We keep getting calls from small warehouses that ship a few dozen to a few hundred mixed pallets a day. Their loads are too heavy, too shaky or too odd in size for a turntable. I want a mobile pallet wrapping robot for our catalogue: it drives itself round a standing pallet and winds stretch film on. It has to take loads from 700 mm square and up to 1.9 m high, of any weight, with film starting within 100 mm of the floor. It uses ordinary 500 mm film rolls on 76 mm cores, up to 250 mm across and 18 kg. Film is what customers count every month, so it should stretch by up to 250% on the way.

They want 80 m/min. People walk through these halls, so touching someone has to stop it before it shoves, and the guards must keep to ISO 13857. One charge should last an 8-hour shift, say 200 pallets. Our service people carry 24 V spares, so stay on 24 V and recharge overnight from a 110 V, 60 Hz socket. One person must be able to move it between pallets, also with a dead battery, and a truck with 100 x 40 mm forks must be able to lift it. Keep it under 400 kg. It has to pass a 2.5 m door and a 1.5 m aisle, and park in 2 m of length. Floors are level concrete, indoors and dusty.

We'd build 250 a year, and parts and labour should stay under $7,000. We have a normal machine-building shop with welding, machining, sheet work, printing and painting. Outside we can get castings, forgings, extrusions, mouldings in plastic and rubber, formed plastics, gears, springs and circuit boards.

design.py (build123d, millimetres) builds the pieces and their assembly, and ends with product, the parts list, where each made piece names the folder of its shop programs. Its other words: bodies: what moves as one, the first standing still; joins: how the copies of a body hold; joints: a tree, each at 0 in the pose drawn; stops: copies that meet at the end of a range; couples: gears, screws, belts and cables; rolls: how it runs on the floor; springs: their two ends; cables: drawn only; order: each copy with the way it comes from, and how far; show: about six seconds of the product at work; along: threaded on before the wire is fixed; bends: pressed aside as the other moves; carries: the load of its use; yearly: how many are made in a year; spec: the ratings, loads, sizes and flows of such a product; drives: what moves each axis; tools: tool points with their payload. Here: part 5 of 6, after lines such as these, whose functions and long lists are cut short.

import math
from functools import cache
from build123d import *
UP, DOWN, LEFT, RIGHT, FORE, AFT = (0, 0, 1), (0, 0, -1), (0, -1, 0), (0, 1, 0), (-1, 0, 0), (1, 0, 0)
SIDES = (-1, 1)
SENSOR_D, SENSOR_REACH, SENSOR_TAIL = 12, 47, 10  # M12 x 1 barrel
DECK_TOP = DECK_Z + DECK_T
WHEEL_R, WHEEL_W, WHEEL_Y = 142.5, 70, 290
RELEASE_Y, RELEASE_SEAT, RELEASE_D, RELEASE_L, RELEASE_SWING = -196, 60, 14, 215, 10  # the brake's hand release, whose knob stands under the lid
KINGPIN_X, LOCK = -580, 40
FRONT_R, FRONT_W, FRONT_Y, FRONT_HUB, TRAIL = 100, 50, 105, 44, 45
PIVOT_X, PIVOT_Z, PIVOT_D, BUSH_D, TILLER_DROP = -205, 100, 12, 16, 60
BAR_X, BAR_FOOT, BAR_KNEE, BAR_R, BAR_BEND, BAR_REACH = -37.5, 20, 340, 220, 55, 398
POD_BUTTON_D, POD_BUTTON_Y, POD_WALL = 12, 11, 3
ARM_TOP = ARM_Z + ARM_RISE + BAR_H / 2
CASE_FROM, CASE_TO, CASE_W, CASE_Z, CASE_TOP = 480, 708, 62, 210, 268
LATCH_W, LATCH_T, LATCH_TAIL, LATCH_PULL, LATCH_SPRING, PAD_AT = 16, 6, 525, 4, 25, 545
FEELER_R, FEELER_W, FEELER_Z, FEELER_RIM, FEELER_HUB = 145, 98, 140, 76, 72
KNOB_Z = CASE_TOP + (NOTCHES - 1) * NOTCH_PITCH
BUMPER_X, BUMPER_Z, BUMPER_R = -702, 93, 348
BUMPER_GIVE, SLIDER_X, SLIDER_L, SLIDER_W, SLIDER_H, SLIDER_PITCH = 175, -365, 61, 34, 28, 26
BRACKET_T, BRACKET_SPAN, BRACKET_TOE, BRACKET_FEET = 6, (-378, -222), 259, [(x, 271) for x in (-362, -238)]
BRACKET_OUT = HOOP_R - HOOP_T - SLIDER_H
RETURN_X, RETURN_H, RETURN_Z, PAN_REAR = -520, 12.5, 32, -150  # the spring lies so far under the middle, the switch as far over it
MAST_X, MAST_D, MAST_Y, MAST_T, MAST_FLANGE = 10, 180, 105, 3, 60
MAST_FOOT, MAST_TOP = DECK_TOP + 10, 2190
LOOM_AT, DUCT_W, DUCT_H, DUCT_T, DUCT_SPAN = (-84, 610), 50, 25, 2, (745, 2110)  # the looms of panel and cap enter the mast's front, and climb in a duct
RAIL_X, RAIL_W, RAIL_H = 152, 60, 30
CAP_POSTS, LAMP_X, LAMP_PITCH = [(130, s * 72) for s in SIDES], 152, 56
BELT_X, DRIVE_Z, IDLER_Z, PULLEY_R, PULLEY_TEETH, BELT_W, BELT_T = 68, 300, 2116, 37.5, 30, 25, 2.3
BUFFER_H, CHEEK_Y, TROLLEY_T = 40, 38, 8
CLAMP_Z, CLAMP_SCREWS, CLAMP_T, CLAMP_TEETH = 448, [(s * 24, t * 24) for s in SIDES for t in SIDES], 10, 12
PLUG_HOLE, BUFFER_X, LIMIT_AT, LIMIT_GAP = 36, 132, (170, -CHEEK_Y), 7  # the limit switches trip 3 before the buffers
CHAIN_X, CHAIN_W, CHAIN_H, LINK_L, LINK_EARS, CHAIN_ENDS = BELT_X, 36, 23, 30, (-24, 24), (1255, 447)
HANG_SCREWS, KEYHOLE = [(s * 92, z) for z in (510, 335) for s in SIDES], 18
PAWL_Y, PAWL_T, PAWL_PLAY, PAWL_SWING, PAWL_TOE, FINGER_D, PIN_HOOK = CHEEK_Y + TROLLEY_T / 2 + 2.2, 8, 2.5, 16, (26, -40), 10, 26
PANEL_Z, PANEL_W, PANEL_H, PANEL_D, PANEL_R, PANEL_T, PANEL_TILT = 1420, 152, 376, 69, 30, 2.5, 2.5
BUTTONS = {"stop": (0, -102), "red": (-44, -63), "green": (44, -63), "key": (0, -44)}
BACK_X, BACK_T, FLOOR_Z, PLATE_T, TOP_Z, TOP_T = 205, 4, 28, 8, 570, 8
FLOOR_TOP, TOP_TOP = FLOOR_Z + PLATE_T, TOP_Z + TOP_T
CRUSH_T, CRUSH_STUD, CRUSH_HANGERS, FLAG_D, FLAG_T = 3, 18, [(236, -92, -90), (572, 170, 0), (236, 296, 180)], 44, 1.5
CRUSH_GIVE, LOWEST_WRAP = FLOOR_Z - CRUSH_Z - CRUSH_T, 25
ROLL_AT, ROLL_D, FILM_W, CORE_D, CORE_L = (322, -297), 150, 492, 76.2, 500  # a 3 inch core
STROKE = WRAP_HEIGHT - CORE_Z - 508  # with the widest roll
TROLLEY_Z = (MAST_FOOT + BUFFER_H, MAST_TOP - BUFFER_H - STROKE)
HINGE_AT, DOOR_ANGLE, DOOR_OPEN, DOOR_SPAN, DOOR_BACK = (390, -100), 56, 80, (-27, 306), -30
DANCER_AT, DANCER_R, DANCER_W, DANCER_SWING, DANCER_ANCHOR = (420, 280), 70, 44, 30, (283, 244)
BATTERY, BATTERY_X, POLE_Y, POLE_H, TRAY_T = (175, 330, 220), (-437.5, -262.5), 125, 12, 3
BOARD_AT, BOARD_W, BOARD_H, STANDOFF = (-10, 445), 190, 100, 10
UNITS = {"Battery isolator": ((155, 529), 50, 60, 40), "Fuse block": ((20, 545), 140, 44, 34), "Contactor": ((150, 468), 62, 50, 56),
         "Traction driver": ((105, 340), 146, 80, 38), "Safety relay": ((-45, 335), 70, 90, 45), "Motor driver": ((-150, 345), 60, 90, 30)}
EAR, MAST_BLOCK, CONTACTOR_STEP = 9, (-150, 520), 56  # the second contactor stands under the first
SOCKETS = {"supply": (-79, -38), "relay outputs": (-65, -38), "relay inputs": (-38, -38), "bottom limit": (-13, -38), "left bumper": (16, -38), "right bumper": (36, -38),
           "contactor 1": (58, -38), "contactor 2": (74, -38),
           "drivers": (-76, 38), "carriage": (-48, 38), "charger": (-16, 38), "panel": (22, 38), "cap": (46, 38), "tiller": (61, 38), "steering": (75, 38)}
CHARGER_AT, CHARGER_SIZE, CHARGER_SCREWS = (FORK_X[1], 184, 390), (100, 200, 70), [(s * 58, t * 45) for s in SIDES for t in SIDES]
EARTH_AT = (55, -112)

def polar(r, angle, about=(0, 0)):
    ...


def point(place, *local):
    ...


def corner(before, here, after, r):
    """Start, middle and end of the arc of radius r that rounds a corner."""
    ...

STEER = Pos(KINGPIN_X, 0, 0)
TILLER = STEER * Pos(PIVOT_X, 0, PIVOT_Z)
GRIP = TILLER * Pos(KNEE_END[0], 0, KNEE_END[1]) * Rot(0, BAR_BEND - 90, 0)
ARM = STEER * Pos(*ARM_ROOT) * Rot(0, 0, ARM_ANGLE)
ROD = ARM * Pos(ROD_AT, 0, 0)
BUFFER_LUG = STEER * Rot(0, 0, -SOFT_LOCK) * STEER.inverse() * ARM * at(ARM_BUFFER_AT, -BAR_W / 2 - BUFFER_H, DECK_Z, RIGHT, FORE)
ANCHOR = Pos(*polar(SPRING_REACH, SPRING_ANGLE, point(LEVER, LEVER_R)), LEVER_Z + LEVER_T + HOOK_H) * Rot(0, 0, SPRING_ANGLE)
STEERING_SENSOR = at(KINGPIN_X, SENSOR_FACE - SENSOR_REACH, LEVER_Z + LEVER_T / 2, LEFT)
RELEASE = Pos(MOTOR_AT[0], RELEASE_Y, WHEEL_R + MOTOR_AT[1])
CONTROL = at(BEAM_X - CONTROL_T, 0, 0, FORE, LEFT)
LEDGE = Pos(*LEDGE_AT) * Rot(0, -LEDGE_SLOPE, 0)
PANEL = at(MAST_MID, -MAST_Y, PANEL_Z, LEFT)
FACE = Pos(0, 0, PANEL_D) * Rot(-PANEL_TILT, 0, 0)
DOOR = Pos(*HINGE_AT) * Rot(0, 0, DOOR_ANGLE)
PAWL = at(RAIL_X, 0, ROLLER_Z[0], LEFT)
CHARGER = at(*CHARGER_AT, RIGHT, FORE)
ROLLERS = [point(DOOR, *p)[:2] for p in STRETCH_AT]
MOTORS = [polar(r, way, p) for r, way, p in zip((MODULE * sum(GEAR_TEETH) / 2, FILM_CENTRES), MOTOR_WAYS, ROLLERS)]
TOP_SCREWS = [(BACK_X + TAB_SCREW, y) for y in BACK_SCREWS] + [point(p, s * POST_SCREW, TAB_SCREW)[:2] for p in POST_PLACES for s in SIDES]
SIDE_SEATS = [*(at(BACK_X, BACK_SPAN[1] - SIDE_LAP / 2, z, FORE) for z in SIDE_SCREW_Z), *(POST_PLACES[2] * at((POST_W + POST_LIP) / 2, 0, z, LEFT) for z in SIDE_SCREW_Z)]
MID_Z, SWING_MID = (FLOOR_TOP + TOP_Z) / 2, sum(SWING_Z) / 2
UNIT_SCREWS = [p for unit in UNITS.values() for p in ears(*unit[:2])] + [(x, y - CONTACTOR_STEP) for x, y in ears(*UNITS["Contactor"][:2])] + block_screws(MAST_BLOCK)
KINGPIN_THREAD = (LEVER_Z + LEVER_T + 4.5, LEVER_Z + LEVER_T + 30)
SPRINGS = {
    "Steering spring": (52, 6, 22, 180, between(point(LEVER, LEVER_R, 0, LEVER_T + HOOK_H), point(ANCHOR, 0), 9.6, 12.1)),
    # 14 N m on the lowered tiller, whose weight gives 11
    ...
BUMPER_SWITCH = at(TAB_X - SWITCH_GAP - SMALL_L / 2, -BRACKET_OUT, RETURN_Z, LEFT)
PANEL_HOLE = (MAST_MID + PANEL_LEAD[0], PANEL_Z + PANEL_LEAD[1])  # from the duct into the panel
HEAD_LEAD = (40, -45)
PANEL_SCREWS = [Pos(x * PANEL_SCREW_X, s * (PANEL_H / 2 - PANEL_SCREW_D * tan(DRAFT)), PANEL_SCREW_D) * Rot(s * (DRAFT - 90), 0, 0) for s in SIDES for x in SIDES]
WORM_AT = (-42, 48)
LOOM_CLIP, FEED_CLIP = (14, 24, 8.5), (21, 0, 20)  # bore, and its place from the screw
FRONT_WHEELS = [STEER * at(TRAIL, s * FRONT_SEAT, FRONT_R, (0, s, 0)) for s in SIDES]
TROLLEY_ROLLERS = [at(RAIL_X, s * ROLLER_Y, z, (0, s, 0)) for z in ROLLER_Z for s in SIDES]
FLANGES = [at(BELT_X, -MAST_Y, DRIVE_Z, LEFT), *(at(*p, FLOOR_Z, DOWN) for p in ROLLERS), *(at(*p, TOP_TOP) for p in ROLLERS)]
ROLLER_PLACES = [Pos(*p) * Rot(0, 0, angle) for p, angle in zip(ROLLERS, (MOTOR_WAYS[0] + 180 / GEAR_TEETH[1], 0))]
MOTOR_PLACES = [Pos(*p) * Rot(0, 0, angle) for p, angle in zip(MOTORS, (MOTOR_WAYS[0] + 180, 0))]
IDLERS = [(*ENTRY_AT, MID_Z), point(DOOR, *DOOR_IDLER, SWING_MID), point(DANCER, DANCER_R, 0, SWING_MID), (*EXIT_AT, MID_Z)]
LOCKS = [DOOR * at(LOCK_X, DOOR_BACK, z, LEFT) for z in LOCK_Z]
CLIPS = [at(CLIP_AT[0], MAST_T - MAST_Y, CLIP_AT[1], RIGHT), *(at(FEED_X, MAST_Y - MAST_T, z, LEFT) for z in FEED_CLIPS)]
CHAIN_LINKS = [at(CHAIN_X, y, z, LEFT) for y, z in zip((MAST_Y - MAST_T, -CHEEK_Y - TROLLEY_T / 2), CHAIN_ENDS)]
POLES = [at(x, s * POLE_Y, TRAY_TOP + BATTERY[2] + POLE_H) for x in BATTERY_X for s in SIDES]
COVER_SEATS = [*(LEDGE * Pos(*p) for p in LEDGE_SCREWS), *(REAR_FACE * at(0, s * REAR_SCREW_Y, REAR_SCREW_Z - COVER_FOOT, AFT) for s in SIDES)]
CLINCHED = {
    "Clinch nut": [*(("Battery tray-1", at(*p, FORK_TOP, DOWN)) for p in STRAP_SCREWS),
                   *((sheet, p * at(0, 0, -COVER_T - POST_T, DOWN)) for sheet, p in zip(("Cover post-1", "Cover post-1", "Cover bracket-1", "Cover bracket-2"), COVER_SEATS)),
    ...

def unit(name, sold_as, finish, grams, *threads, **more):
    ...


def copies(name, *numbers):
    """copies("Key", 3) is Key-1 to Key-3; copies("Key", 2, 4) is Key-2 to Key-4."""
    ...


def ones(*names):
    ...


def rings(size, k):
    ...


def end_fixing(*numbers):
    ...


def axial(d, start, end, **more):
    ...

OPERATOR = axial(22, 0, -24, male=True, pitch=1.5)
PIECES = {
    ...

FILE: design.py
    **unit("Pole fuse", "battery terminal fuse 80 A, M8, with insulating cap", "red plastic", 70, axial(8, 0, -10, male=True)),
    **unit("Pole terminal", "battery lug with screw M8 and insulating cap", "black plastic", 30, axial(8, 0, -10, male=True)),
    **unit("Battery isolator", "battery isolator switch 24 V 150 A", "red plastic", 190),
    **unit("Charger", "battery charger 110 V 60 Hz to 24 V 15 A, earthed C14 inlet with fuse, thermal cut-out, drive inhibit contact", "aluminium", 1900),
    **unit("Traction driver", "traction motor controller 24 V 70 A with brake output", "black plastic", 420),
    **unit("Motor driver", "motor controller 24 V 30 A with brake output", "#2f6fa8 paint", 200),
    **unit("Film driver", "two-channel motor controller 24 V 2 x 30 A, regenerative, with encoder inputs", "#2f6fa8 paint", 180),
    **unit("Safety relay", "configurable safety relay 24 V 6 A, 12 inputs, 3 contacts, monitored reset and feedback loop, speed and direction monitor for two encoders", "yellow plastic", 330),
    **unit("Contactor", "contactor 24 V 100 A with mirror contact", "black plastic", 380),
    **unit("Fuse block", "fuse block with bus bars 100 A and fuses 30 A, 2 x 20 A and 3 A", "red plastic", 260),
    **unit("Proximity switch", "inductive proximity switch M12, 10 mm, normally closed, 24 V", "chrome", 25, axial(SENSOR_D, SENSOR_TAIL, -SENSOR_REACH, male=True, pitch=1)),
    **unit("Steering sensor", "inductive distance sensor M12, 0.5 to 6 mm, 24 V, 0 to 10 V", "chrome", 25, axial(SENSOR_D, SENSOR_TAIL, -SENSOR_REACH, male=True, pitch=1)),
    **unit("Drive button", "sealed push button 12 mm, 24 V 2 A", "black plastic", 8),
    **unit("Lamp", "LED signal lamp with buzzer 24 V 3 W", "white plastic", 45),
    **unit("Touchscreen", "touchscreen controller 7 inch, 24 V 6 W", "#14246e plastic", 520),
    **unit("Emergency stop", "emergency stop switch 22 mm, mushroom head", "#f03c3c plastic", 30, OPERATOR),
    **unit("Stop ring", "emergency stop collar 50 mm", "#f5a81e plastic", 8),
    **unit("Red button", "push button 22 mm, red", "#c0182a plastic", 18, OPERATOR),
    **unit("Green button", "push button 22 mm, green", "#12a07a plastic", 18, OPERATOR),
    **unit("Key switch", "key switch 22 mm, three positions, the third with spring return", "chrome", 45, OPERATOR),
    **unit("Contact block", "contact block 24 V 6 A, two contacts, with mounting nut", "#3a3a3a plastic", 25, axial(22, 0, -22, pitch=1.5)),
    **unit("Door switch", "two-channel inductive safety switch, 4 mm on any metal, 24 V", "red plastic", 25),
    **unit("Safety switch", "two-channel inductive safety switch, 4 mm on steel, 24 V", "yellow plastic", 25),
    **unit("Photocell", "diffuse photocell 24 V, 2 m", "black plastic", 20),
    **unit("Dancer sensor", "inductive distance sensor, block, 0.5 to 6 mm, 24 V, 0 to 10 V", "#e07818 plastic", 15),
    **unit("Terminal block", "plug-in terminal block, 2 x 8 poles 32 A", "#a4a6a4 plastic", 90),
    **unit("Terminal plug", "plug-in terminal block, 2 x 8 poles 32 A", "#a4a6a4 plastic", 50),
    **unit("Film core", "roll of stretch film 500 mm on a 76 mm core", "#b89870 paint", 600, material="card", prop=True),
    **unit("Film", "roll of stretch film 500 mm on a 76 mm core", "#dfe4e0 plastic", 5200, material="LDPE", prop=True),
}

NUTS = {f"{name}-{k}": seat for name, seats in CLINCHED.items() for k, seat in enumerate(seats, 1)}
BODIES = {
    "chassis": ["Deck-1"],
    **{f"{side} wheel": [f"{name}-{k}" for name in ("Half shaft", "Rear rim", "Rear tyre", "Hub cap", "Long key")] + end_fixing(k) for k, side in ((1, "left"), (2, "right"))},
    "steering": [*copies("Steering cheek", 2), *copies("Cross bar", 2), *copies("Wheel spacer", 2), *copies("Arm screw", 2), *copies("Case screw", 2), *copies("Inner ring 6205", 2), *copies("Inner ring 6004", 4), *end_fixing(3, 4),
                 *copies("E-clip", 2),
                 *ones("Steering top", "Kingpin plate", "Kingpin", "Front axle", "Stop pin", "Kingpin shim", "Kingpin spacer", "Steering lever", "Kingpin washer", "Kingpin nut", "Spring pin", "Tiller pin",
                       "Tiller spring", "Arm stub", "Feeler arm", "Rod guide", "Latch case", "Latch spring")],
    **{f"{side} front wheel": [f"Front wheel-{k}", f"Front tyre-{k}", *copies("Outer ring 6004", 2 * k - 1, 2 * k)] for k, side in ((1, "left"), (2, "right"))},
    "tiller": [*ones("Tiller foot", "Tiller bar", "Pod top", "Pod bottom", "Foot front bolt", "Foot front nut", "Tube spacer", "Ear pin"), *copies("Pod screw", 4),
               *(c for name in ("Grip loop", "Drive button", "Foot bolt", "Foot spacer", "Lock nut", "Tiller bush") for c in copies(name, 2))],
    "latch": ones("Latch bolt", "Thumb pad", "Pad screw"),
    "feeler rod": [*ones("Feeler rod", "Rod knob", "Feeler spacer"), *copies("Inner ring 6004", 5, 6), *end_fixing(5)],
    "feeler wheel": [*ones("Feeler rim", "Feeler tyre"), *copies("Outer ring 6004", 5, 6)],
    "bumper": [*ones("Bumper hoop", "Bumper band"), *copies("Bumper slider", 2), *copies("Slider screw", 8)],
    "brake release": ["Brake lever-1", "Release rod-1", "Rod knob-2"],
    "lift shaft": [*ones("Lift shaft", "Lift output", "Lift pulley", "Pulley set screw"), *copies("Long key", 3, 4), "Inner ring 6004-7", *end_fixing(6, 7)],
    "top idler": ["Top idler-1", *copies("Outer ring 6001", 2)],

    "carriage": [*ones("Belt plate", "Belt clamp", "Trolley plate", "Pawl shim", "Pawl collar", "Collar screw", "Catch spring", "Moving chain end", "Bottom plate", "Top plate", "Carriage wall", "Side guard", "Hood",
                       "Dancer spring", "Idler spindle", "Door switch", "Photocell", "Dancer sensor", "Terminal block", "Terminal plug", "Film driver", "Film belt",
                       "Drag disc", "Roll spindle", "Spindle screw", "Thrust washer", "Brake spring", "Brake washer", "Brake nut"),
                 "Idler spindle-4", *copies("Hook pin", 2, 3), *copies("Chain screw", 3, 4), *copies("Wide washer", 5, 10), *(name for name, (sheet, _) in NUTS.items() if "Carriage" in sheet),
                 *(c for name in ("Trolley cheek", "Trolley axle", "Carriage gusset", "Door stop", "Pivot ring", "Film motor") for c in copies(name, 2)),
                 *(c for name in ("Carriage post", "Hood spacer", "Hood screw", "Safety switch") for c in copies(name, 3)),
                 *(c for name in ("Clamp screw", "Pad shim", "Side pad", "Roller screw", "Inner ring 6202", "Carriage washer", "Carriage screw", "Pivot stud", "Stud screw", "Idler spacer", "Spacer screw",
                                  "Terminal screw", "Large cable bush", "Side screw") for c in copies(name, 4)),
                 *copies("Top plate screw", len(TOP_SCREWS)), *copies("Bearing flange", 2, 5), *copies("Flange screw", 5, 20), *copies("Outer ring 6004", 8, 11),
                 *copies("Motor screw", 8), *copies("Sensor screw", 12), *copies("Inner ring 6001", 3, 4), *copies("Inner ring 6001", 9, 10)],
    "crush plate": ["Crush plate-1", *(c for name in ("Crush stud", "Flag spacer", "Flag washer", "Flag screw") for c in copies(name, 3))],
    "fall catch": ones("Catch pawl", "Catch finger"),
    **{f"trolley roller {k}": [f"Trolley roller-{k}", f"Outer ring 6202-{k}"] for k in range(1, 5)},
    **{f"{pace} roller": [*(f"{name}-{k}" for name in ("Drive stub", "Lower stub", "Stretch tube", "Stretch sleeve")), f"Roller {wheel}-1", f"Key-{k}",
                          f"Inner ring 6004-{7 + k}", f"Inner ring 6004-{9 + k}", *end_fixing(7 + k)] for k, pace, wheel in ((1, "slow", "gear"), (2, "fast", "pulley"))},
    **{f"{pace} motor": [f"Film motor shaft-{k}", f"Motor {wheel}-1", f"Key-{2 + k}", *end_fixing(9 + k)] for k, pace, wheel in ((1, "slow", "gear"), (2, "fast", "pulley"))},
    "door": ["Door-1", "Idler spindle-2", *copies("Idler screw", 2), *copies("Door lock", 2), *copies("Door lock nut", 2), *copies("Inner ring 6001", 5, 6)],
    **{f"{name} lock": [f"{part}-{k}" for part in ("Lock knob", "Lock cam", "Cam screw")] for k, name in enumerate(("lower", "upper"), 1)},
    "dancer": ["Dancer-1", "Idler spindle-3", "Idler screw-3", "Hook pin-1", *copies("Inner ring 6001", 7, 8)],
    **{f"{name} idler": [f"Idler tube-{k}", *copies("Outer ring 6001", 2 * k + 1, 2 * k + 2)] for k, name in enumerate(("entry", "door", "dancer", "exit"), 1)},
    "film roll": ones("Lower plug", "Grip ring", "Roll tube", "Upper plug", "Film core", "Film"),
}


def joined(how, first, *others):
    return [[first, other, how] for other in others]


def seated(size, numbers, housing, axle=None):
    """Bearings pressed into a housing; and onto an axle, where no screw or nut clamps their inner rings."""
    return [[a, b, "press"] for k in numbers for a, b in zip(rings(size, k), (axle, housing)) if b]


JOINS = [  # all welds are MIG
    *joined("weld", "Floor pan-1", "Front wall-1", *copies("Side plate", 2)),
    *joined("weld", "Deck-1", *ones("Front wall", "Rear wall", "Nose rail", "Front fork tube", "Rear fork tube", "Cover post", "Cross beam", "Spring post", "Sensor post", "Buffer lug"),
            *(c for name in ("Side plate", "Axle hanger", "Cover bracket") for c in copies(name, 2))),
    *(pair for beam in copies("Axle hanger", 2) for pair in joined("weld", beam, "Front wall-1", "Rear wall-1")),
    *joined("weld", "Battery tray-1", *ones("Front fork tube", "Rear fork tube")), ["Charger plate-1", "Rear fork tube-1", "weld"],
    *([name, sheet, "press"] for name, (sheet, _) in NUTS.items()), *joined("press", "Control plate-1", *copies("Standoff", 6)), *joined("press", "Crush plate-1", *copies("Crush stud", 3)),
    # The bushes snap in behind barbs that aren't drawn
    *([f"Cable bush-{k}", f"{wall}-1", "press"] for k, wall in enumerate(("Rear wall", "Left mast", "Mast head", "Left mast"), 1)),
    *([f"Large cable bush-{k}", f"{wall}-1", "press"] for k, wall in enumerate(("Carriage wall", "Trolley cheek", "Top plate", "Top plate", "Deck", "Deck", "Right mast"), 1)),
    *joined("clamp", "Transaxle-1", *copies("Axle saddle", 2)),
    *(pair for k in (1, 2) for pair in ([f"Rear tyre-{k}", f"Rear rim-{k}", "overmould"], [f"Hub cap-{k}", f"Rear rim-{k}", "press"])),
    *(pair for cheek in copies("Steering cheek", 2) for pair in joined("weld", cheek, *ones("Steering top", "Kingpin plate", "Front axle"), *copies("Cross bar", 2))),
    *joined("weld", "Kingpin-1", "Kingpin plate-1", "Steering top-1"), ["Arm stub-1", "Steering cheek-2", "weld"], ["Stop pin-1", "Steering top-1", "weld"],
    ["Spring pin-1", "Steering lever-1", "weld"], *([f"Bumper pin-{k}", f"Bumper bracket-{k}", "weld"] for k in (1, 2)),
    ["Ear pin-1", "Tiller foot-1", "weld"], *joined("press", "Tiller foot-1", *copies("Tiller bush", 2)), *joined("weld", "Tiller bar-1", *copies("Grip loop", 2)),
    ["Rod guide-1", "Feeler arm-1", "weld"], ["Bumper band-1", "Bumper hoop-1", "glue"],
    *joined("snap", "Tiller pin-1", *copies("E-clip", 2)), *joined("snap", "Yoke pin-1", *copies("E-clip", 3, 4)),
    *(pair for k, mast in enumerate(ones("Left mast", "Right mast"), 1) for pair in joined("weld", mast, "Mast foot-1", f"Guide rail-{k}", f"Mast lug-{k}", *copies("Mast web", 2))),
    ["Mast web-1", "Mast web-2", "weld"], ["Catch rack-1", "Right mast-1", "weld"], ["Cable duct-1", "Left mast-1", "weld"],
    *joined("glue", "Mast cap-1", *copies("Light window", 4)), *joined("glue", "Panel housing-1", "Fascia-1", "Touchscreen-1"),
    *(pair for cheek in copies("Trolley cheek", 2) for pair in joined("weld", cheek, "Belt clamp-1", "Trolley plate-1", *copies("Trolley axle", 2))),
    ["Catch finger-1", "Catch pawl-1", "weld"],
    *joined("weld", "Bottom plate-1", "Carriage wall-1", *copies("Carriage gusset", 2), *copies("Carriage post", 3), *copies("Door stop", 2)),
    *joined("weld", "Carriage wall-1", *copies("Carriage gusset", 2)),
    *([f"{name} stub-{k}", f"Stretch tube-{k}", "press"] for k in (1, 2) for name in ("Lower", "Drive")),
    *([f"Stretch sleeve-{k}", f"Stretch tube-{k}", "overmould"] for k in (1, 2)), *joined("press", "Roll tube-1", "Lower plug-1", "Upper plug-1"),
    *([f"Terminal plug-{k}", f"Terminal block-{k}", "press"] for k in (1, 2)),  # they are held by their contacts and a latch
    ["Film core-1", "Lower plug-1", "rests"], ["Lid-1", "Cover-1", "rests"],
    *seated(6205, (1, 2), "Kingpin boss-1"), *seated(6004, (1, 2), "Front wheel-1"), *seated(6004, (3, 4), "Front wheel-2"), *seated(6004, (5, 6), "Feeler rim-1"),
    *seated(6004, (7,), "Bearing flange-1", "Lift shaft-1"), *seated(6001, (1, 2), "Top idler-1"),
    *(pair for k in range(4) for pair in seated(6004, (8 + k,), f"Bearing flange-{2 + k}", f"{('Lower', 'Drive')[k // 2]} stub-{k % 2 + 1}")),
    *(pair for k in range(1, 5) for pair in seated(6001, (2 * k + 1, 2 * k + 2), f"Idler tube-{k}", f"Idler spindle-{k}")),
    *(pair for k in range(1, 5) for pair in seated(6202, (k,), f"Trolley roller-{k}")),
]


def way_of(place, local=UP):
    return tuple(Vector(point(place, *local)) - place.position)


def hinge(name, on, where, axis, **more):
    return {"name": name, "type": "hinge", "on": on, "moves": name, "at": list(where), "axis": list(axis), **more}


def slide(name, on, moves, where, axis, travel, **more):
    return {"name": name, "type": "slide", "on": on, "moves": moves, "at": list(where), "axis": list(axis), "range": [0, travel], **more}


OUTWARD, ASIDE = way_of(ARM, AFT), way_of(ARM, RIGHT)
INWARD = way_of(ARM, FORE)
JOINTS = [
    *(hinge(f"{side} wheel", "chassis", (0, s * (WHEEL_Y + WHEEL_W / 2), WHEEL_R), LEFT) for side, s in zip(("left", "right"), SIDES)),
    # Its spring holds the feeler against the load; with no load there, it swings onto its buffers.
    hinge("steering", "chassis", (KINGPIN_X, 0, DECK_TOP), UP, range=[-LOCK, LOCK], holds_by="load"),
    *(hinge(f"{side} front wheel", "steering", point(p, 0, 0, FRONT_HUB / 2), LEFT) for side, p in zip(("left", "right"), FRONT_WHEELS)),
    hinge("tiller", "steering", point(TILLER, 0, 0, 0), LEFT, range=[0, TILLER_DROP]),
    slide("latch", "steering", "latch", point(ARM, PAD_AT, 0, ARM_TOP + LATCH_T / 2), INWARD, LATCH_PULL),
    slide("feeler height", "steering", "feeler rod", point(ROD, 0, 0, ARM_TOP), DOWN, KNOB_Z - CASE_TOP, after={"latch": LATCH_PULL}, holds_by=ones("Latch bolt", "Feeler rod")),
    hinge("feeler wheel", "feeler rod", point(ROD, 0, 0, FEELER_Z), UP),
    # Tilted outward, it holds the brake open, and the robot can be pushed without power.
    hinge("brake release", "chassis", point(RELEASE, 0), AFT, range=[0, RELEASE_SWING], holds_by=ones("Transaxle", "Brake lever")),
    # It trips after 4, or 13 on a hit 60 degrees round the nose. From 42 m/min the robot stops 158 later (85 ms, then 2.5 m/s2), before the slide ends.
    slide("bumper", "chassis", "bumper", (SLIDER_X, 0, BUMPER_Z), AFT, BUMPER_GIVE),
    slide("lift", "chassis", "carriage", (RAIL_X, 0, CLAMP_Z), UP, STROKE),
    slide("crush plate", "carriage", "crush plate", (*CRUSH_HANGERS[0][:2], FLOOR_Z), UP, CRUSH_GIVE, holds_by="load"),
    # This is its range on a whole belt. Once the belt has parted, it swings on by PAWL_SWING into the rack
    hinge("fall catch", "carriage", point(PAWL, 0, 0, -PAWL_Y - PAWL_T / 2), LEFT, range=[-PAWL_PLAY, 0]),
    hinge("lift shaft", "chassis", (BELT_X, 0, DRIVE_Z), LEFT),
    hinge("top idler", "chassis", (BELT_X, 0, IDLER_Z), LEFT),
    *(hinge(f"trolley roller {k}", "carriage", point(p, 0, 0, 5), RIGHT) for k, p in enumerate(TROLLEY_ROLLERS, 1)),
    *(hinge(f"{pace} roller", "carriage", (*p, MID_Z), UP) for pace, p in zip(("slow", "fast"), ROLLERS)),
    *(hinge(f"{pace} motor", "carriage", (*p, TOP_Z), UP) for pace, p in zip(("slow", "fast"), MOTORS)),
    # The film pulls on the door's idler with 440 N.
    hinge("door", "carriage", (*HINGE_AT, MID_Z), DOWN, range=[0, DOOR_OPEN], after={"lower lock": 90, "upper lock": 90}, holds_by=["Lock cam-1", "Carriage post-2"]),
    *(hinge(f"{name} lock", "door", point(p, 0), way_of(p, way), range=[0, 90], holds_by=[f"Door lock-{k}", f"Lock knob-{k}"])
      for k, (name, p, way) in enumerate(zip(("lower", "upper"), LOCKS, (UP, DOWN)), 1)),
    hinge("dancer", "carriage", (*DANCER_AT, MID_Z), UP, range=[0, DANCER_SWING]),
    *(hinge(f"{name} idler", on, p, UP) for name, on, p in zip(("entry", "door", "dancer", "exit"), ("carriage", "door", "dancer", "carriage"), IDLERS)),
    hinge("film roll", "carriage", (*ROLL_AT, MID_Z), UP),
]

STOPS = [{"joint": joint, "at": value, "between": pair} for joint, value, pair in (
    ("steering", -LOCK, ones("Stop pin", "Deck")), ("steering", LOCK, ones("Stop pin", "Deck")),
    ("tiller", 0, ones("Tiller foot", "Steering top")), ("tiller", TILLER_DROP, ones("Tiller foot", "Cross bar")),
    ("latch", 0, ones("Latch bolt", "Feeler rod")), ("latch", LATCH_PULL, ones("Latch bolt", "Latch case")),
    ("feeler height", 0, ones("Feeler rod", "Rod guide")), ("feeler height", KNOB_Z - CASE_TOP, ones("Rod knob", "Latch case")),
    ("bumper", 0, ones("Bumper slider", "Bumper rail")), ("bumper", BUMPER_GIVE, ones("Bumper slider", "Bumper rail")),
    ("lift", 0, ones("Trolley cheek", "Buffer")), ("lift", STROKE, ["Trolley cheek-1", "Buffer-3"]),
    ("crush plate", 0, ones("Flag spacer", "Bottom plate")), ("crush plate", CRUSH_GIVE, ones("Crush plate", "Bottom plate")),
    ("fall catch", -PAWL_PLAY, ["Catch finger-1", "Trolley cheek-2"]), ("fall catch", 0, ones("Catch finger", "Lift belt")),
    ("door", 0, ["Door-1", "Door stop-1"]), ("door", DOOR_OPEN, ["Door-1", "Door stop-2"]),
    ("dancer", 0, ones("Hook pin", "Top plate")), ("dancer", DANCER_SWING, ones("Hook pin", "Top plate")))]


def hooked(name, start, end, k=1, side=lambda p: p):
    return {"copy": f"{name}-{k}", "from": [start, list(side(SPRINGS[name][4][0]))], "to": [end, list(side(SPRINGS[name][4][1]))]}


def put(names, way=UP, travel=40, **more):
    return {"put": [names] if isinstance(names, str) else list(names), "from": list(way), "travel": travel, **more}


def route(names, *moves):
    """A way in of several straight moves, listed from the place outward."""
    return {"put": [names] if isinstance(names, str) else names, "path": [list(move) for move in moves]}


def lowered(names, aside):
    """Down into the open carriage beside its place, and then across."""
    return route(names, (0, 0, 35), (*aside, 0), (0, 0, 560))


def first(*names):
    return {"put": list(names)}


def moulded_on(name):
    return {"put": [name], "in_place": "poured"}


def group(name, *steps):
    return {"group": name, "steps": list(steps)}


def end_fixed(k, way):
    return [put(f"End washer-{k}", way), put(f"End screw-{k}", way)]


def one_by_one(name, places, start=1, travel=40):
    """Copies that each come along their own z axis."""
    return [put(f"{name}-{k}", way_of(place), travel) for k, place in enumerate(places, start)]


def nuts_in(sheet):
    """The sheet, and its clinch nuts pressed in."""
    ways = {}
    for name, (host, place) in NUTS.items():
        if host == sheet:
            ways.setdefault(tuple(round(v, 4) for v in way_of(place)), []).append(name)
    return [first(sheet), *(put(names, way, 8) for way, names in ways.items())]


def put_nutted(sheet, way=UP):
    return [group(sheet.lower(), *nuts_in(sheet)), put(f"@{sheet.lower()}", way)]


HANDS = ((1, LEFT, RIGHT), (2, RIGHT, LEFT))
HANGER_WAYS = ((60, 8), (-20, 75), (-80, 0))
FACING, BEHIND = way_of(PANEL * FACE), way_of(PANEL * FACE, DOWN)
ORDER = [
    # Chassis
    first("Deck-1"), put(ones("Front wall", "Rear wall", "Nose rail", "Buffer lug"), DOWN), put(copies("Axle hanger", 2), DOWN, 190), put("Floor pan-1", DOWN),
    put("Side plate-1", LEFT), put("Side plate-2", RIGHT), put(ones("Front fork tube", "Rear fork tube", "Cross beam", "Spring post", "Sensor post"), UP, 60),
    *(step for sheet in ("Battery tray-1", "Cover post-1", *copies("Cover bracket", 2)) for step in put_nutted(sheet)),
    put(["Charger plate-1", *copies("Large cable bush", 5, 6)]), put("Cable bush-1", FORE, 12),
    # The bumper is built on the bench, slid in and screwed on from below.
    *(group(f"bumper bracket {k}", first(f"Bumper bracket-{k}"), put([f"Bumper pin-{k}", f"Safety switch-{k + 3}"], outward), put(copies("Sensor screw", 11 + 2 * k, 12 + 2 * k), outward),
            put([f"Bumper rail-{k}", f"Bumper slider-{k}"], outward), put(copies("Rail screw", 4 * k - 3, 4 * k), inward)) for k, outward, inward in HANDS),
    group("bumper", first("Bumper hoop-1"), put("Bumper band-1", FORE, 700),
          *(step for k, outward, inward in HANDS for step in (
              put(f"@bumper bracket {k}", inward, 60), put(copies("Slider screw", 4 * k - 3, 4 * k), outward), put(f"Bumper spring-{k}", (DOWN, UP)[k - 1], 50)))),
    put("@bumper", FORE, 260), put(copies("Bumper screw", 4), DOWN, 20),
    # Traction
    put(["Transaxle-1", *copies("Half shaft", 2), "Brake lever-1"], DOWN, 200), put(copies("Axle saddle", 2), DOWN), put(copies("Saddle screw", 4), DOWN, 75), put(copies("Long key", 2), AFT, 15),
    put("Release rod-1", UP, 60), put("Rod knob-2"),
    *(step for k, outward, _ in HANDS for step in (
        group(f"rear wheel {k}", first(f"Rear rim-{k}"), moulded_on(f"Rear tyre-{k}")), put(f"@rear wheel {k}", outward, 90), *end_fixed(k, outward), put(f"Hub cap-{k}", outward))),
    # Steering
    put(copies("Buffer", 5, 6), way_of(BUFFER_LUG), 15),
    group("steering box", first("Kingpin plate-1"), put("Kingpin-1", UP, 30), put("Steering cheek-1", LEFT), put("Steering cheek-2", RIGHT), put("Front axle-1", LEFT, 220),
          put("Steering top-1", UP, 150), put("Arm stub-1", RIGHT), put("Stop pin-1"), put(copies("Cross bar", 2), LEFT, 85)),
    group("boss", first("Kingpin boss-1"), put(rings(6205, 1), DOWN), put("Kingpin spacer-1", UP, 70), put(rings(6205, 2))), route("@boss", (0, 0, 15), (-35, 0, 0), (0, 0, 85), (0, -420, 0)), put(copies("Boss screw", 4)),
    put("@steering box", DOWN, 200), put("Kingpin shim-1", UP, 60), group("lever", first("Steering lever-1"), put("Spring pin-1")), put("@lever", UP, 60),
    put("Kingpin washer-1"), put("Kingpin nut-1"), put("Steering sensor-1", LEFT, 60), put("Switch nut-3", LEFT),
    group("eye bolt", first("Eye bolt-1"), put("Eye nut-1", way_of(ANCHOR, AFT), 70)),
    put("@eye bolt", way_of(ANCHOR, FORE), 70), put("Eye nut-2", way_of(ANCHOR, AFT), 60), put("Steering spring-1", UP, 60),
    put("Tiller spring-1", FORE, 230),
    *(step for k, outward, inward in HANDS for step in (
        group(f"front wheel {k}", first(f"Front wheel-{k}", f"Front tyre-{k}"), put(rings(6004, 2 * k - 1), inward), put(f"Wheel spacer-{k}", outward), put(rings(6004, 2 * k), outward)),
        put(f"@front wheel {k}", outward, 55), *end_fixed(2 + k, outward))),
    # Mast and lift
    group("pawl", first("Catch pawl-1"), put("Catch finger-1", RIGHT, 75)),
    group("trolley", first("Belt clamp-1"), put("Trolley cheek-1", LEFT), put("Trolley cheek-2", RIGHT), put(copies("Trolley axle", 2), LEFT, 140), put("Trolley plate-1", AFT),
          put(["Large cable bush-2", "Moving chain end-1"], LEFT, 50), put(copies("Chain screw", 3, 4), LEFT), put(["Pawl shim-1", "Hook pin-3"], RIGHT, 50),
          put("@pawl", RIGHT, 90), put("Pawl collar-1", RIGHT), put("Collar screw-1", UP, 15), put("Catch spring-1", RIGHT),
          *(step for k, place in enumerate(TROLLEY_ROLLERS, 1) for step in (
              group(f"trolley roller {k}", first(f"Trolley roller-{k}"), put(rings(6202, k), way_of(place, DOWN))),
              *(put(name, way_of(place)) for name in (f"@trolley roller {k}", f"Pad shim-{k}", f"Side pad-{k}", f"Roller screw-{k}"))))),
    group("top idler", first("Top idler-1"), put(rings(6001, 1), RIGHT), put(rings(6001, 2), LEFT)),
    group("yoke", first("Idler yoke-1"), *(route(name, (0, 0, -50), (70, 0, 0)) for name in copies("Tension screw", 2)), put(copies("Tension nut", 2)),
          put("@top idler", AFT, 80), put(copies("Idler shim", 2), AFT), put("Yoke pin-1", LEFT, 65), put(copies("E-clip", 3, 4), FORE)),
    group("mast head", first("Mast head-1"), put("@yoke", DOWN), put(copies("Tension lock nut", 2)), put(copies("Buffer", 3, 4), DOWN),
          put("Proximity switch-2", UP, 55), put("Switch nut-2"), put("Lamp-1"), put(copies("Lamp screw", 2))),
    *(group(f"flange {k}", first(f"Bearing flange-{k}"), put(rings(6004, 6 + k), way_of(place, DOWN))) for k, place in enumerate(FLANGES, 1)),
    group("lift shaft", first("Lift shaft-1"), put(copies("Long key", 3, 4), AFT)),
    group("left mast", *nuts_in("Left mast-1"), put(ones("Guide rail", "Cable duct"), RIGHT, 70), put("Mast lug-1", RIGHT, 60)),
    group("right mast", *nuts_in("Right mast-1"), put(["Guide rail-2", "Catch rack-1"], LEFT, 70), put("Mast lug-2", LEFT, 60)),
    group("mast", first("Mast foot-1"), put("Mast web-1"), put("Mast web-2"), put("@left mast", LEFT, 80), put("@right mast", RIGHT, 80),
          *(route(name, [45 * v for v in way_of(place)], (50, 0, 0), [40 * v for v in way_of(place)], (200, 0, 0))
            for name, place in zip(["Loom clip-1", *copies("Chain clip", 2)], CLIPS)), *one_by_one("Clip screw", [p * Rot(180, 0, 0) for p in CLIPS]),
          route("Fixed chain end-1", (0, -90, 0), (200, 0, 0)), put([*copies("Chain screw", 2), "Large cable bush-7"], RIGHT),
          put(copies("Buffer", 2)), put("Proximity switch-1", DOWN, 55), put("Switch nut-1"), put("@flange 1", LEFT), put(copies("Flange screw", 4), LEFT),
          route("Lift pulley-1", (0, 0, 20), (200, 0, 0)), put("@lift shaft", RIGHT, 240), put("Pulley set screw-1", AFT), *end_fixed(6, LEFT),
          route("Pulley guard-1", (0, 0, 125), (200, 0, 0)), put("@trolley", UP, MAST_TOP - TROLLEY_Z[0] + 20), put("@mast head", UP, 170), put(copies("Head screw", 4)),
          {"put": ["Lift belt-1"], "in_place": "threaded"}, put("Belt plate-1", AFT, 110), put(copies("Clamp screw", 4), AFT, 110),
          *(route(copies(name, 2), (0, 0, 15), (100, 0, 0)) for name in ("Guard washer", "Guard screw"))),
    put("@mast"), put(copies("Mast screw", 4)), put("Cable bush-2", FORE, 12), put("Cable bush-3"),
    put(ones("Lift gearmotor", "Lift output"), RIGHT, 95), put(copies("Gearmotor screw", 4), RIGHT), *end_fixed(7, RIGHT),
    # Electrics and cover
    group("control gear", *nuts_in("Control plate-1"), put(copies("Standoff", 6), AFT, 20), put([*ones(*UNITS), "Contactor-2"], FORE), put(["Terminal block-2", "Terminal plug-2"], FORE), put(copies("Unit screw", len(UNIT_SCREWS)), FORE),
          put("Control board-1", FORE), put(copies("Board screw", 6), FORE)),
    put("@control gear", FORE), put(copies("Control plate screw", 3), FORE), put(["Charger-1", "Earth washer-1"], RIGHT), put([*copies("Charger screw", 4), "Earth screw-1"], RIGHT),
    put(copies("Battery", 2), UP, 240), put(copies("Battery strap", 2), UP, 240), put(copies("Strap screw", 4)), put(["Pole fuse-1", *copies("Pole terminal", 3)]),
    route("Cover-1", (0, 0, 420), (-300, 0, 0)), *one_by_one("Wide washer", COVER_SEATS), *one_by_one("Cover screw", COVER_SEATS), put("Lid-1", way_of(LEDGE), 170),
    # Carriage
    *(group(f"idler {k}", first(f"Idler tube-{k}"), put(rings(6001, 2 * k + 1), DOWN), put(f"Idler spindle-{k}", UP, 530), put(rings(6001, 2 * k + 2))) for k in range(1, 5)),
    *(group(f"stretch roller {k}", first(f"Stretch tube-{k}"), moulded_on(f"Stretch sleeve-{k}"), put(f"Lower stub-{k}", DOWN), put(f"Drive stub-{k}")) for k in (1, 2)),
    group("door", first("Door-1"), put("@idler 2", way_of(DOOR, RIGHT), 60), put("Idler screw-1", DOWN), put("Idler screw-2"), put("Pivot stud-2"),
          route("Pivot stud-1", (0, 0, 15), [100 * v for v in way_of(DOOR, FORE)]), put("Pivot ring-1", DOWN),
          put([*copies("Door lock", 2), *copies("Lock knob", 2)], way_of(DOOR, LEFT)), put(copies("Door lock nut", 2), way_of(DOOR, RIGHT))),
    group("dancer", first("Dancer-1"), put("@idler 3", LEFT, 60), put("Idler screw-3", DOWN), put("Hook pin-1"), route("Pivot stud-3", (0, 0, 15), (100, 0, 0)), put("Pivot ring-2", DOWN), put("Pivot stud-4")),
    group("top plate", first("Top plate-1"), put(copies("Large cable bush", 3, 4)), put(ones("Door switch", "Photocell", "Dancer sensor"), DOWN), put(copies("Sensor screw", 6), DOWN),
          *(put([f"Film motor-{k}", f"Film motor shaft-{k}"], DOWN, 50) for k in (1, 2)), put(copies("Motor screw", 8)), put(ones("Terminal block", "Terminal plug")), put("Film driver-1"), put(copies("Terminal screw", 4))),
    group("crush plate", first("Crush plate-1"), put(copies("Crush stud", 3), DOWN)),
    group("mandrel", first("Lower plug-1"), put("Grip ring-1"), put("Roll tube-1"), put("Upper plug-1")),
    group("carriage", first("Bottom plate-1"), *(step for sheet in ("Carriage wall-1", *copies("Carriage post", 3)) for step in put_nutted(sheet)),
          put(copies("Carriage gusset", 2), AFT), put(copies("Door stop", 2)), put("Large cable bush-1", AFT, 12),
          *(step for k, aside in enumerate(HANGER_WAYS, 1) for step in (lowered(f"Safety switch-{k}", aside), lowered(copies("Sensor screw", 5 + 2 * k, 6 + 2 * k), aside))),
          put("@flange 2", DOWN), put("@flange 3", DOWN), put(copies("Flange screw", 5, 12), DOWN),
          put("@stretch roller 1"), put("@stretch roller 2"), put("@door", UP, 560),
          put("@dancer", UP, 560), put(["Stud screw-1", "Stud screw-3"], DOWN),
          put(["Idler spacer-1", "Idler spacer-3"]), put("@idler 1"), put("@idler 4"), put(["Spacer screw-1", "Spacer screw-3"], DOWN),
          put("@crush plate", DOWN), *(lowered(f"Flag {part}-{k}", aside) for k, aside in enumerate(HANGER_WAYS, 1) for part in ("spacer", "washer", "screw")),
          *(put(copies(name, 2), way_of(DOOR, RIGHT)) for name in ("Lock cam", "Cam screw")),
          put(["Idler spacer-2", "Idler spacer-4"]), put("@top plate", UP, 260),
          put([*copies("Top plate screw", len(TOP_SCREWS)), "Stud screw-2", "Stud screw-4", "Spacer screw-2", "Spacer screw-4"]), put("@flange 4", UP, 50), put("@flange 5", UP, 50), put(copies("Flange screw", 13, 20)),
          *(put(f"Key-{k}", way_of(place, AFT), 10) for k, place in enumerate(ROLLER_PLACES + MOTOR_PLACES, 1)),
          put("Roller gear-1"), put("Motor gear-1"), put(ones("Roller pulley", "Motor pulley")), {"put": ["Film belt-1"], "in_place": "wound"},
          put(copies("End washer", 8, 11)), put(copies("End screw", 8, 11)), put("Hook pin-2"), put("Dancer spring-1"),
          put("Drag disc-1"), put("Roll spindle-1"), put("Spindle screw-1", DOWN), put("@mandrel", UP, 520), *(put(name, UP, 80) for name in ones("Thrust washer", "Brake spring", "Brake washer", "Brake nut")),
          put(copies("Hood spacer", 3)), put(copies("Wide washer", 8, 10)), put("Hood-1", UP, 90), put(copies("Wide washer", 5, 7)), put(copies("Hood screw", 3))),
    put(copies("Carriage washer", 2), AFT), put(copies("Carriage screw", 2), AFT), route("@carriage", (0, 0, KEYHOLE), (60, 0, 0)),
    *(route(f"Carriage {part}-{k}", (32, 0, 0), (0, s * 260, 0)) for k, s in zip((3, 4), SIDES) for part in ("washer", "screw")),
    put("Side guard-1", RIGHT, 110), *one_by_one("Side screw", SIDE_SEATS, travel=20),
    # Panel and cap
    group("panel", first("Panel housing-1"), put("Fascia-1", FACING), put("Touchscreen-1", BEHIND, 90), put("Stop ring-1", FACING),
          put(ones("Emergency stop", "Red button", "Green button", "Key switch"), FACING), put(copies("Contact block", 4), BEHIND, 90)),
    *put_nutted("Panel bracket-1", LEFT), put([*copies("Bracket screw", 2), "Cable bush-4"], LEFT), put("@panel", LEFT, 60), *one_by_one("Panel screw", [PANEL * p for p in PANEL_SCREWS]),
    group("cap", first("Mast cap-1"), put(copies("Light window", 4), DOWN, 50)), put(copies("Cap spacer", 2)), put("@cap", UP, 60), put(copies("Cap screw", 2)),
    # Tiller and feeler
    group("foot", first("Tiller foot-1"), put("Ear pin-1", LEFT, 70)),
    group("tiller", first("Tiller bar-1"), put("Grip loop-1", RIGHT), put("Grip loop-2", LEFT), put("Pod top-1", way_of(GRIP)), put(copies("Drive button", 2), way_of(GRIP, DOWN), 30),
          put("Pod bottom-1", way_of(GRIP, DOWN)), put(copies("Pod screw", 4), way_of(GRIP, DOWN)), put("Foot spacer-2", DOWN, 85), put("Tube spacer-1", DOWN, 60), put("Foot spacer-1", DOWN),
          put("@foot", DOWN, 100), put("Tiller bush-1", LEFT), put("Tiller bush-2", RIGHT),
          put("Foot front bolt-1", FORE, 50), route("Foot front nut-1", (13, 0, 0), (0, 0, 60)), put(copies("Foot bolt", 2), LEFT, 80), put(copies("Lock nut", 2), RIGHT)),
    put("@tiller", FORE, 90), put("Tiller pin-1", LEFT, 90), put(copies("E-clip", 2), FORE),
    group("feeler wheel", first(*ones("Feeler rim", "Feeler tyre")), put(rings(6004, 5), DOWN, 50), put("Feeler spacer-1", UP, 80), put(rings(6004, 6), UP, 50), put("Feeler rod-1", UP, 100), *end_fixed(5, DOWN)),
    group("feeler", first("Feeler arm-1"), put("Rod guide-1", DOWN), put("@feeler wheel", DOWN, 140), put("Latch bolt-1", INWARD, 20), put("Latch spring-1"), put("Latch case-1", UP, 140),
          put("Case screw-1", ASIDE), put("Case screw-2", way_of(ARM, LEFT)), put("Thumb pad-1"), put("Pad screw-1"), put("Rod knob-1")),
    put("@feeler", OUTWARD, 150), put(copies("Arm screw", 2), ASIDE),
    put(ones("Film core", "Film"), UP, 520),
]


def cable(d, finish, *stops):
    """Stops are points or, where the way passes to another body, its name. Corners are rounded to 3.2 diameters, or to a radius that follows the point."""
    spots, body = [], "chassis"
    for stop in stops:
        if isinstance(stop, str):
            body = stop
        else:
            spots.append((body, Vector(stop[:3]), stop[3] if len(stop) > 3 else 3.2 * d))
    through = [[spots[0][0], spots[0][1], (spots[1][1] - spots[0][1]).normalized()]]
    for (_, before, _), (body, here, r), (_, after, _) in zip(spots, spots[1:], spots[2:]):
        inward, outward = (here - before).normalized(), (after - here).normalized()
        if inward.dot(outward) > 0.9999:
            through.append([body, here, inward])
        else:
            start, middle, end = corner(before, here, after, r)
            through += [[body, start, inward], [body, middle, (inward + outward).normalized()], [body, end, outward]]
    through.append([spots[-1][0], spots[-1][1], (spots[-1][1] - spots[-2][1]).normalized()])
    return {"d": d, "finish": f"{finish} rubber", "through": [[body, [round(v, 2) for v in p], [round(v, 4) for v in way]] for body, p, way in through]}


def ribbon(cores, across, *stops):
    """Cables (diameter, colour) that run side by side, the step across apart."""
    spots, ways = [Vector(stop[:3]) for stop in stops if not isinstance(stop, str)], []
    steps = [across := Vector(across)]
    for before, here, after in zip(spots, spots[1:], spots[2:]):
        inward, outward = (here - before).normalized(), (after - here).normalized()
        share = across.dot(outward) / (1 + inward.dot(outward))
        steps.append(across - inward * share)
        across -= (inward + outward) * share
    for k, core in enumerate(cores):
        moved = (spot + step * (k - (len(cores) - 1) / 2) for spot, step in zip(spots, [*steps, across]))
        ways.append(cable(*core, *(stop if isinstance(stop, str) else (*next(moved), *stop[3:]) for stop in stops)))
    return ways


def socket(name):
    return BOARD_AT[0] + SOCKETS[name][0], BOARD_AT[1] + SOCKETS[name][1], STANDOFF + 1.6


def terminal(name, offset, drop=0):
    (x, y), _, height, _ = UNITS[name]
    return x + offset, y - drop - height / 2 + 7, 22


def contactor(k, offset):
    return terminal("Contactor", offset, (k - 1) * CONTACTOR_STEP)


def fuse_way(k):
    """The ten terminals of the fuse block."""
    return terminal("Fuse block", (k - 4.5) * 13)


def plug(end, lane, *on):
    """Out of the control plate's gear to a lane in front of it, and on in that lane."""
    return [point(CONTROL, *end), *(point(CONTROL, *p[:2], lane) for p in (end, *on))]


def link(d, finish, start, end, lane, *on):
    return cable(d, finish, *plug(start, lane, *on), *plug(end, lane)[::-1])


def block_lead(d, finish, offset, end, lane):
    """From the foot of the mast's terminal block."""
    x, y = MAST_BLOCK[0] + offset, MAST_BLOCK[1] - 34
    return cable(d, finish, point(CONTROL, x, y, 13), *plug((x, y - 28, 13), lane), *plug(end, lane)[::-1])


def panel_point(x, y, z):
    return point(PANEL * FACE, x, y, z)


def on_top(x, y, rise=12):
    return x, y, TOP_TOP + rise


def on_floor(*points):
    return [(*p, FLOOR_TOP + 4) for p in points]


UNDER_SCREEN = -PANEL_T - 28
TILLER_WAY = [point(GRIP, BAR_REACH, POD_BUTTON_Y, 0), point(GRIP, 300, 14, -7.3), point(GRIP, 0, 14, -7.3),
              *(point(TILLER, x, 14, z) for x, z in (polar(BAR_R - 7.3, 180 - angle, (BAR_X + BAR_R, BAR_KNEE)) for angle in (44, 33, 22, 11, 0))), point(TILLER, BAR_X + 7.3, 14, 10), point(TILLER, BAR_X + 7.3, 14, -28)]
POLE_Z = POLES[0].position.Z + 6
CHAIN_Y = [p.position.Y - CHAIN_H / 2 for p in CHAIN_LINKS]
CHAIN_R = (CHAIN_Y[0] - CHAIN_Y[1]) / 2 - 1
CHAIN_LOOP = [(CHAIN_X, y, CHAIN_ENDS[1] - LINK_L / 2 - CHAIN_R - 2, CHAIN_R) for y in CHAIN_Y]
FEED_Y = MAST_Y - MAST_T - FEED_CLIP[2]

# Supply: two 12 V 110 Ah batteries in series, with a fuse of 80 A on the plus pole, then the isolator and the fuse block's bars; all in single cores of 16 mm2 (d 8).
#   Mains 110 V reaches only the charger's fused inlet; its earth goes on to a screw of its own, on a toothed washer.
#   Charging 24 V 15 A: fuse 20 A, 2 x 2.5 mm2 (d 9).
#   24 V power, through two contactors in series:
#     16 mm2 -> traction driver 70 A -> 16 mm2 -> transaxle motor (26 A, 55 A peak); its brake, release switch and encoder have a cable of their own;
#     fuse 20 A, 2 x 2.5 mm2 -> motor driver -> lift motor (7 A, 15 A peak), with its brake and encoder in one cable (d 11);
#     fuse 30 A, two single cores of 4 mm2 (d 6) -> plug -> drag chain -> plug -> film driver on the carriage -> each film motor (17 A, 30 A peak)
#       with its encoder in one cable of 2 x 2.5 + 4 x 0.25 mm2 (d 10). The slow motor brakes and feeds the fast one, so the chain carries 17 A at most, 30 A peak.
#   24 V control, fuse 3 A, to the control board, which makes 5 V 1 A for its own logic and feeds:
#     panel cable -> key switch -> touchscreen (RS-485) with the red and green buttons, and emergency stop;
#     cap cable -> lamp with buzzer, top limit switch; own leads -> bottom limit switch, two bumper switches, steering sensor; tiller lead -> forward and reverse buttons;
#     carriage cable, 14 x 0.25 mm2 (d 8), in the drag chain -> film driver, dancer sensor, door switch, three crush switches;
#     bus cable (RS-485 and enable) -> traction and lift drivers, which hand their encoders' signals on to the safety relay.
#   The controller sums steering angle and distance to a heading: so it counts laps on a load of any size, slows to 30 m/min in corners,
#     and stops when the feeler has lost the load and stays on its buffers.
#   The safety relay has three loops of two channels each; the board only joins their plugs, and reads them.
#     Stop loop: door switch, emergency stop, and the charger's inhibit contact, which opens on mains. Open, it stops everything.
#     Bumper loop: opening, it stops everything. While it stays open, the key held at its third position and the tiller's reverse button back the robot off at 10 m/min.
#     Crush loop: open, it forbids lowering alone, so the carriage can always be raised, and a touch of the floor doesn't end a wrap.
#     The relay watches both encoders, and stops everything on a forbidden direction, over 18 m/min in reverse, or over 42 m/min forward.
#       That limit is lifted to the drive's 80 m/min only by its password, for a lane that is fenced off.
#     Each contactor has a contact of the relay to itself; a third gives the drivers' enable 24 V, which the board pulls down when it opens.
#     The green button resets the relay only if both contactors' mirror contacts have closed.
#   Without power the brakes close; the knob under the lid frees the wheels, and its switch then bars the drive.
CABLES = [
    cable(8, "red", (BATTERY_X[0] + 13, POLE_Y, POLE_Z), (BATTERY_X[1] - 13, POLE_Y, POLE_Z)),
    cable(8, "red", (BATTERY_X[0], -POLE_Y - 13, POLE_Z), (BATTERY_X[0], -terminal("Battery isolator", 10)[0], POLE_Z), point(CONTROL, *terminal("Battery isolator", 10))),
    cable(8, "black", (BATTERY_X[1] + 13, -POLE_Y, POLE_Z), *plug(fuse_way(9), 105, (POLE_Y, POLE_Z))[::-1]),
    link(8, "red", terminal("Battery isolator", -10), fuse_way(8), 140, (125, 575)),
    link(8, "red", fuse_way(7), contactor(1, -22), 85),
    link(8, "red", contactor(1, 22), contactor(2, 22), 85),
    link(8, "red", contactor(2, -22), fuse_way(6), 100, (92, 497)),
    link(8, "red", contactor(2, 8), terminal("Traction driver", 62), 85),
    link(8, "black", fuse_way(5), terminal("Traction driver", -35), 140),
    *(cable(8, finish, *plug(terminal("Traction driver", offset), 79), (-105, -105 - offset, 182)) for finish, offset in (("red", 10), ("black", 0))),
    cable(6, "grey", *plug(terminal("Traction driver", -14), 89, (110, 245)), (-115, -110, 183)),
    link(9, "black", fuse_way(3), terminal("Motor driver", 20), 70, (0, 450), (-112, 450)),
    cable(11, "black", *plug(terminal("Motor driver", -20), 70, (-235, 330)), (BELT_X + WORM_AT[0], 250, 420), (BELT_X + WORM_AT[0], 250, 525), (BELT_X + WORM_AT[0], MAST_Y + WORM_AT[1] + 34, 525)),
    block_lead(6, "red", 7, fuse_way(1), 52),
    block_lead(6, "black", 0, fuse_way(0), 62),
    block_lead(8, "grey", -8, socket("carriage"), 73),

    cable(9, "grey", point(CHARGER, -CHARGER_SIZE[0] / 2, 30, 30), *plug(fuse_way(2), 95, (-CHARGER_AT[1] - 30, CHARGER_AT[2] + 30))[::-1]),
    cable(4, "yellow", point(CHARGER, -CHARGER_SIZE[0] / 2, 10, 30), *plug(socket("charger"), 80, (-CHARGER_AT[1] - 30, CHARGER_AT[2] + 10))[::-1]),
    cable(3, "green", point(CHARGER, 30, -CHARGER_SIZE[1] / 2, 20), point(CHARGER, 30, EARTH_AT[1], 20), point(CHARGER, *EARTH_AT, 20), point(CHARGER, *EARTH_AT, 4.5)),
    link(6, "red", fuse_way(4), socket("supply"), 50, (-13, 448), (-89, 448)),
    link(5, "orange", socket("contactor 1"), contactor(1, -8), 66),
    link(5, "orange", socket("contactor 2"), contactor(2, -8), 66, (100, 360), (142, 360)),
    link(6, "yellow", socket("relay outputs"), terminal("Safety relay", -10), 66),
    link(8, "yellow", socket("relay inputs"), terminal("Safety relay", 6), 66),
    link(4, "grey", terminal("Traction driver", -50), terminal("Safety relay", 24), 66),
    link(4, "grey", terminal("Motor driver", 12), terminal("Safety relay", -24), 48, (-135, 279)),
    link(4, "blue", socket("drivers"), terminal("Motor driver", -6), 45),
    link(4, "blue", terminal("Motor driver", 6), terminal("Traction driver", -62), 55, (-144, 270), (43, 270)),
    *(cable(5, "yellow", *plug(socket(name), lane, (-y, 275)), (x, y, 230), (x, y, z), (-290, y, z), (-290, s * BRACKET_FEET[0][1], z),
            (BUMPER_SWITCH.position.X, s * BRACKET_FEET[0][1], z), (BUMPER_SWITCH.position.X, s * BRACKET_OUT, z))
      for name, lane, x, y, s in (("left bumper", 95, -117, 136, -1), ("right bumper", 85, -110, 147, 1)) for z in [BUMPER_Z - s * RETURN_Z]),
    cable(4, "grey", *plug(socket("bottom limit"), 78, (-135, 262)), (-103, 135, 230), (-103, 135, 185), (50, 135, 185), (85, CHEEK_Y, 170), (85, LIMIT_AT[1], 170), (*LIMIT_AT, 170),
          (*LIMIT_AT, TROLLEY_Z[0] - LIMIT_GAP - SENSOR_REACH - SENSOR_TAIL)),
    cable(4, "grey", point(STEERING_SENSOR, 0, 0, SENSOR_TAIL), (KINGPIN_X, -195, STEERING_SENSOR.position.Z), (-540, -195, 390), *plug(socket("steering"), 128, (195, 390))[::-1]),
    cable(5, "black", "tiller", *TILLER_WAY, "steering", point(STEER, -150, 14, 72), point(STEER, 0, 0, 72), point(STEER, 0, 0, KINGPIN_THREAD[1] + 5), "chassis", (KINGPIN_X, 0, 385), (-550, -195, 400), *plug(socket("tiller"), 115, (195, 400))[::-1]),
    cable(2.5, "black", "tiller", *(point(GRIP, x, y, 0) for x, y in ((BAR_REACH, -POD_BUTTON_Y), (345, -POD_BUTTON_Y), (345, 7), (BAR_REACH, 7)))),
    cable(8, "grey", *plug(socket("panel"), 120, (-LOOM_AT[0], LOOM_AT[1] + 3.5)), (49, LOOM_AT[0], LOOM_AT[1] + 3.5), (49, -93.5, 700), (49, -93.5, 800), (PANEL_HOLE[0], -83.5, 1300),
          (PANEL_HOLE[0], -83.5, PANEL_HOLE[1] - 2), panel_point(-47, 24, UNDER_SCREEN)),
    *(cable(3, "yellow", panel_point(x, y, -PANEL_T - 44), panel_point(x, y, -60), panel_point(x * 0.8 + 12 * (k == 0), 10, -58), panel_point(x * 0.8 + 12 * (k == 0), 10, UNDER_SCREEN)) for k, (x, y) in enumerate(BUTTONS.values())),
    cable(6, "grey", *plug(socket("cap"), 108, (-LOOM_AT[0], LOOM_AT[1] - 3.5)), (55.8, LOOM_AT[0], LOOM_AT[1] - 3.5), (55.8, -93.5, 700), (55.8, -93.5, 800), (56, -88, 1000), (56, -88, DUCT_SPAN[1] + 12),
          (*HEAD_LEAD, 2170), (*HEAD_LEAD, 2220), (LAMP_X - 15, -14, 2220)),
    cable(3, "grey", (LAMP_X + 8, -14, 2226), (*LIMIT_AT, 2226), (*LIMIT_AT, MAST_TOP - BUFFER_H + LIMIT_GAP + SENSOR_REACH + SENSOR_TAIL)),
    cable(CHAIN_H - 1, "black", (CHAIN_X, CHAIN_Y[0], CHAIN_ENDS[0] - LINK_L / 2), *CHAIN_LOOP, "carriage", (CHAIN_X, CHAIN_Y[1], CHAIN_ENDS[1] - LINK_L / 2)),
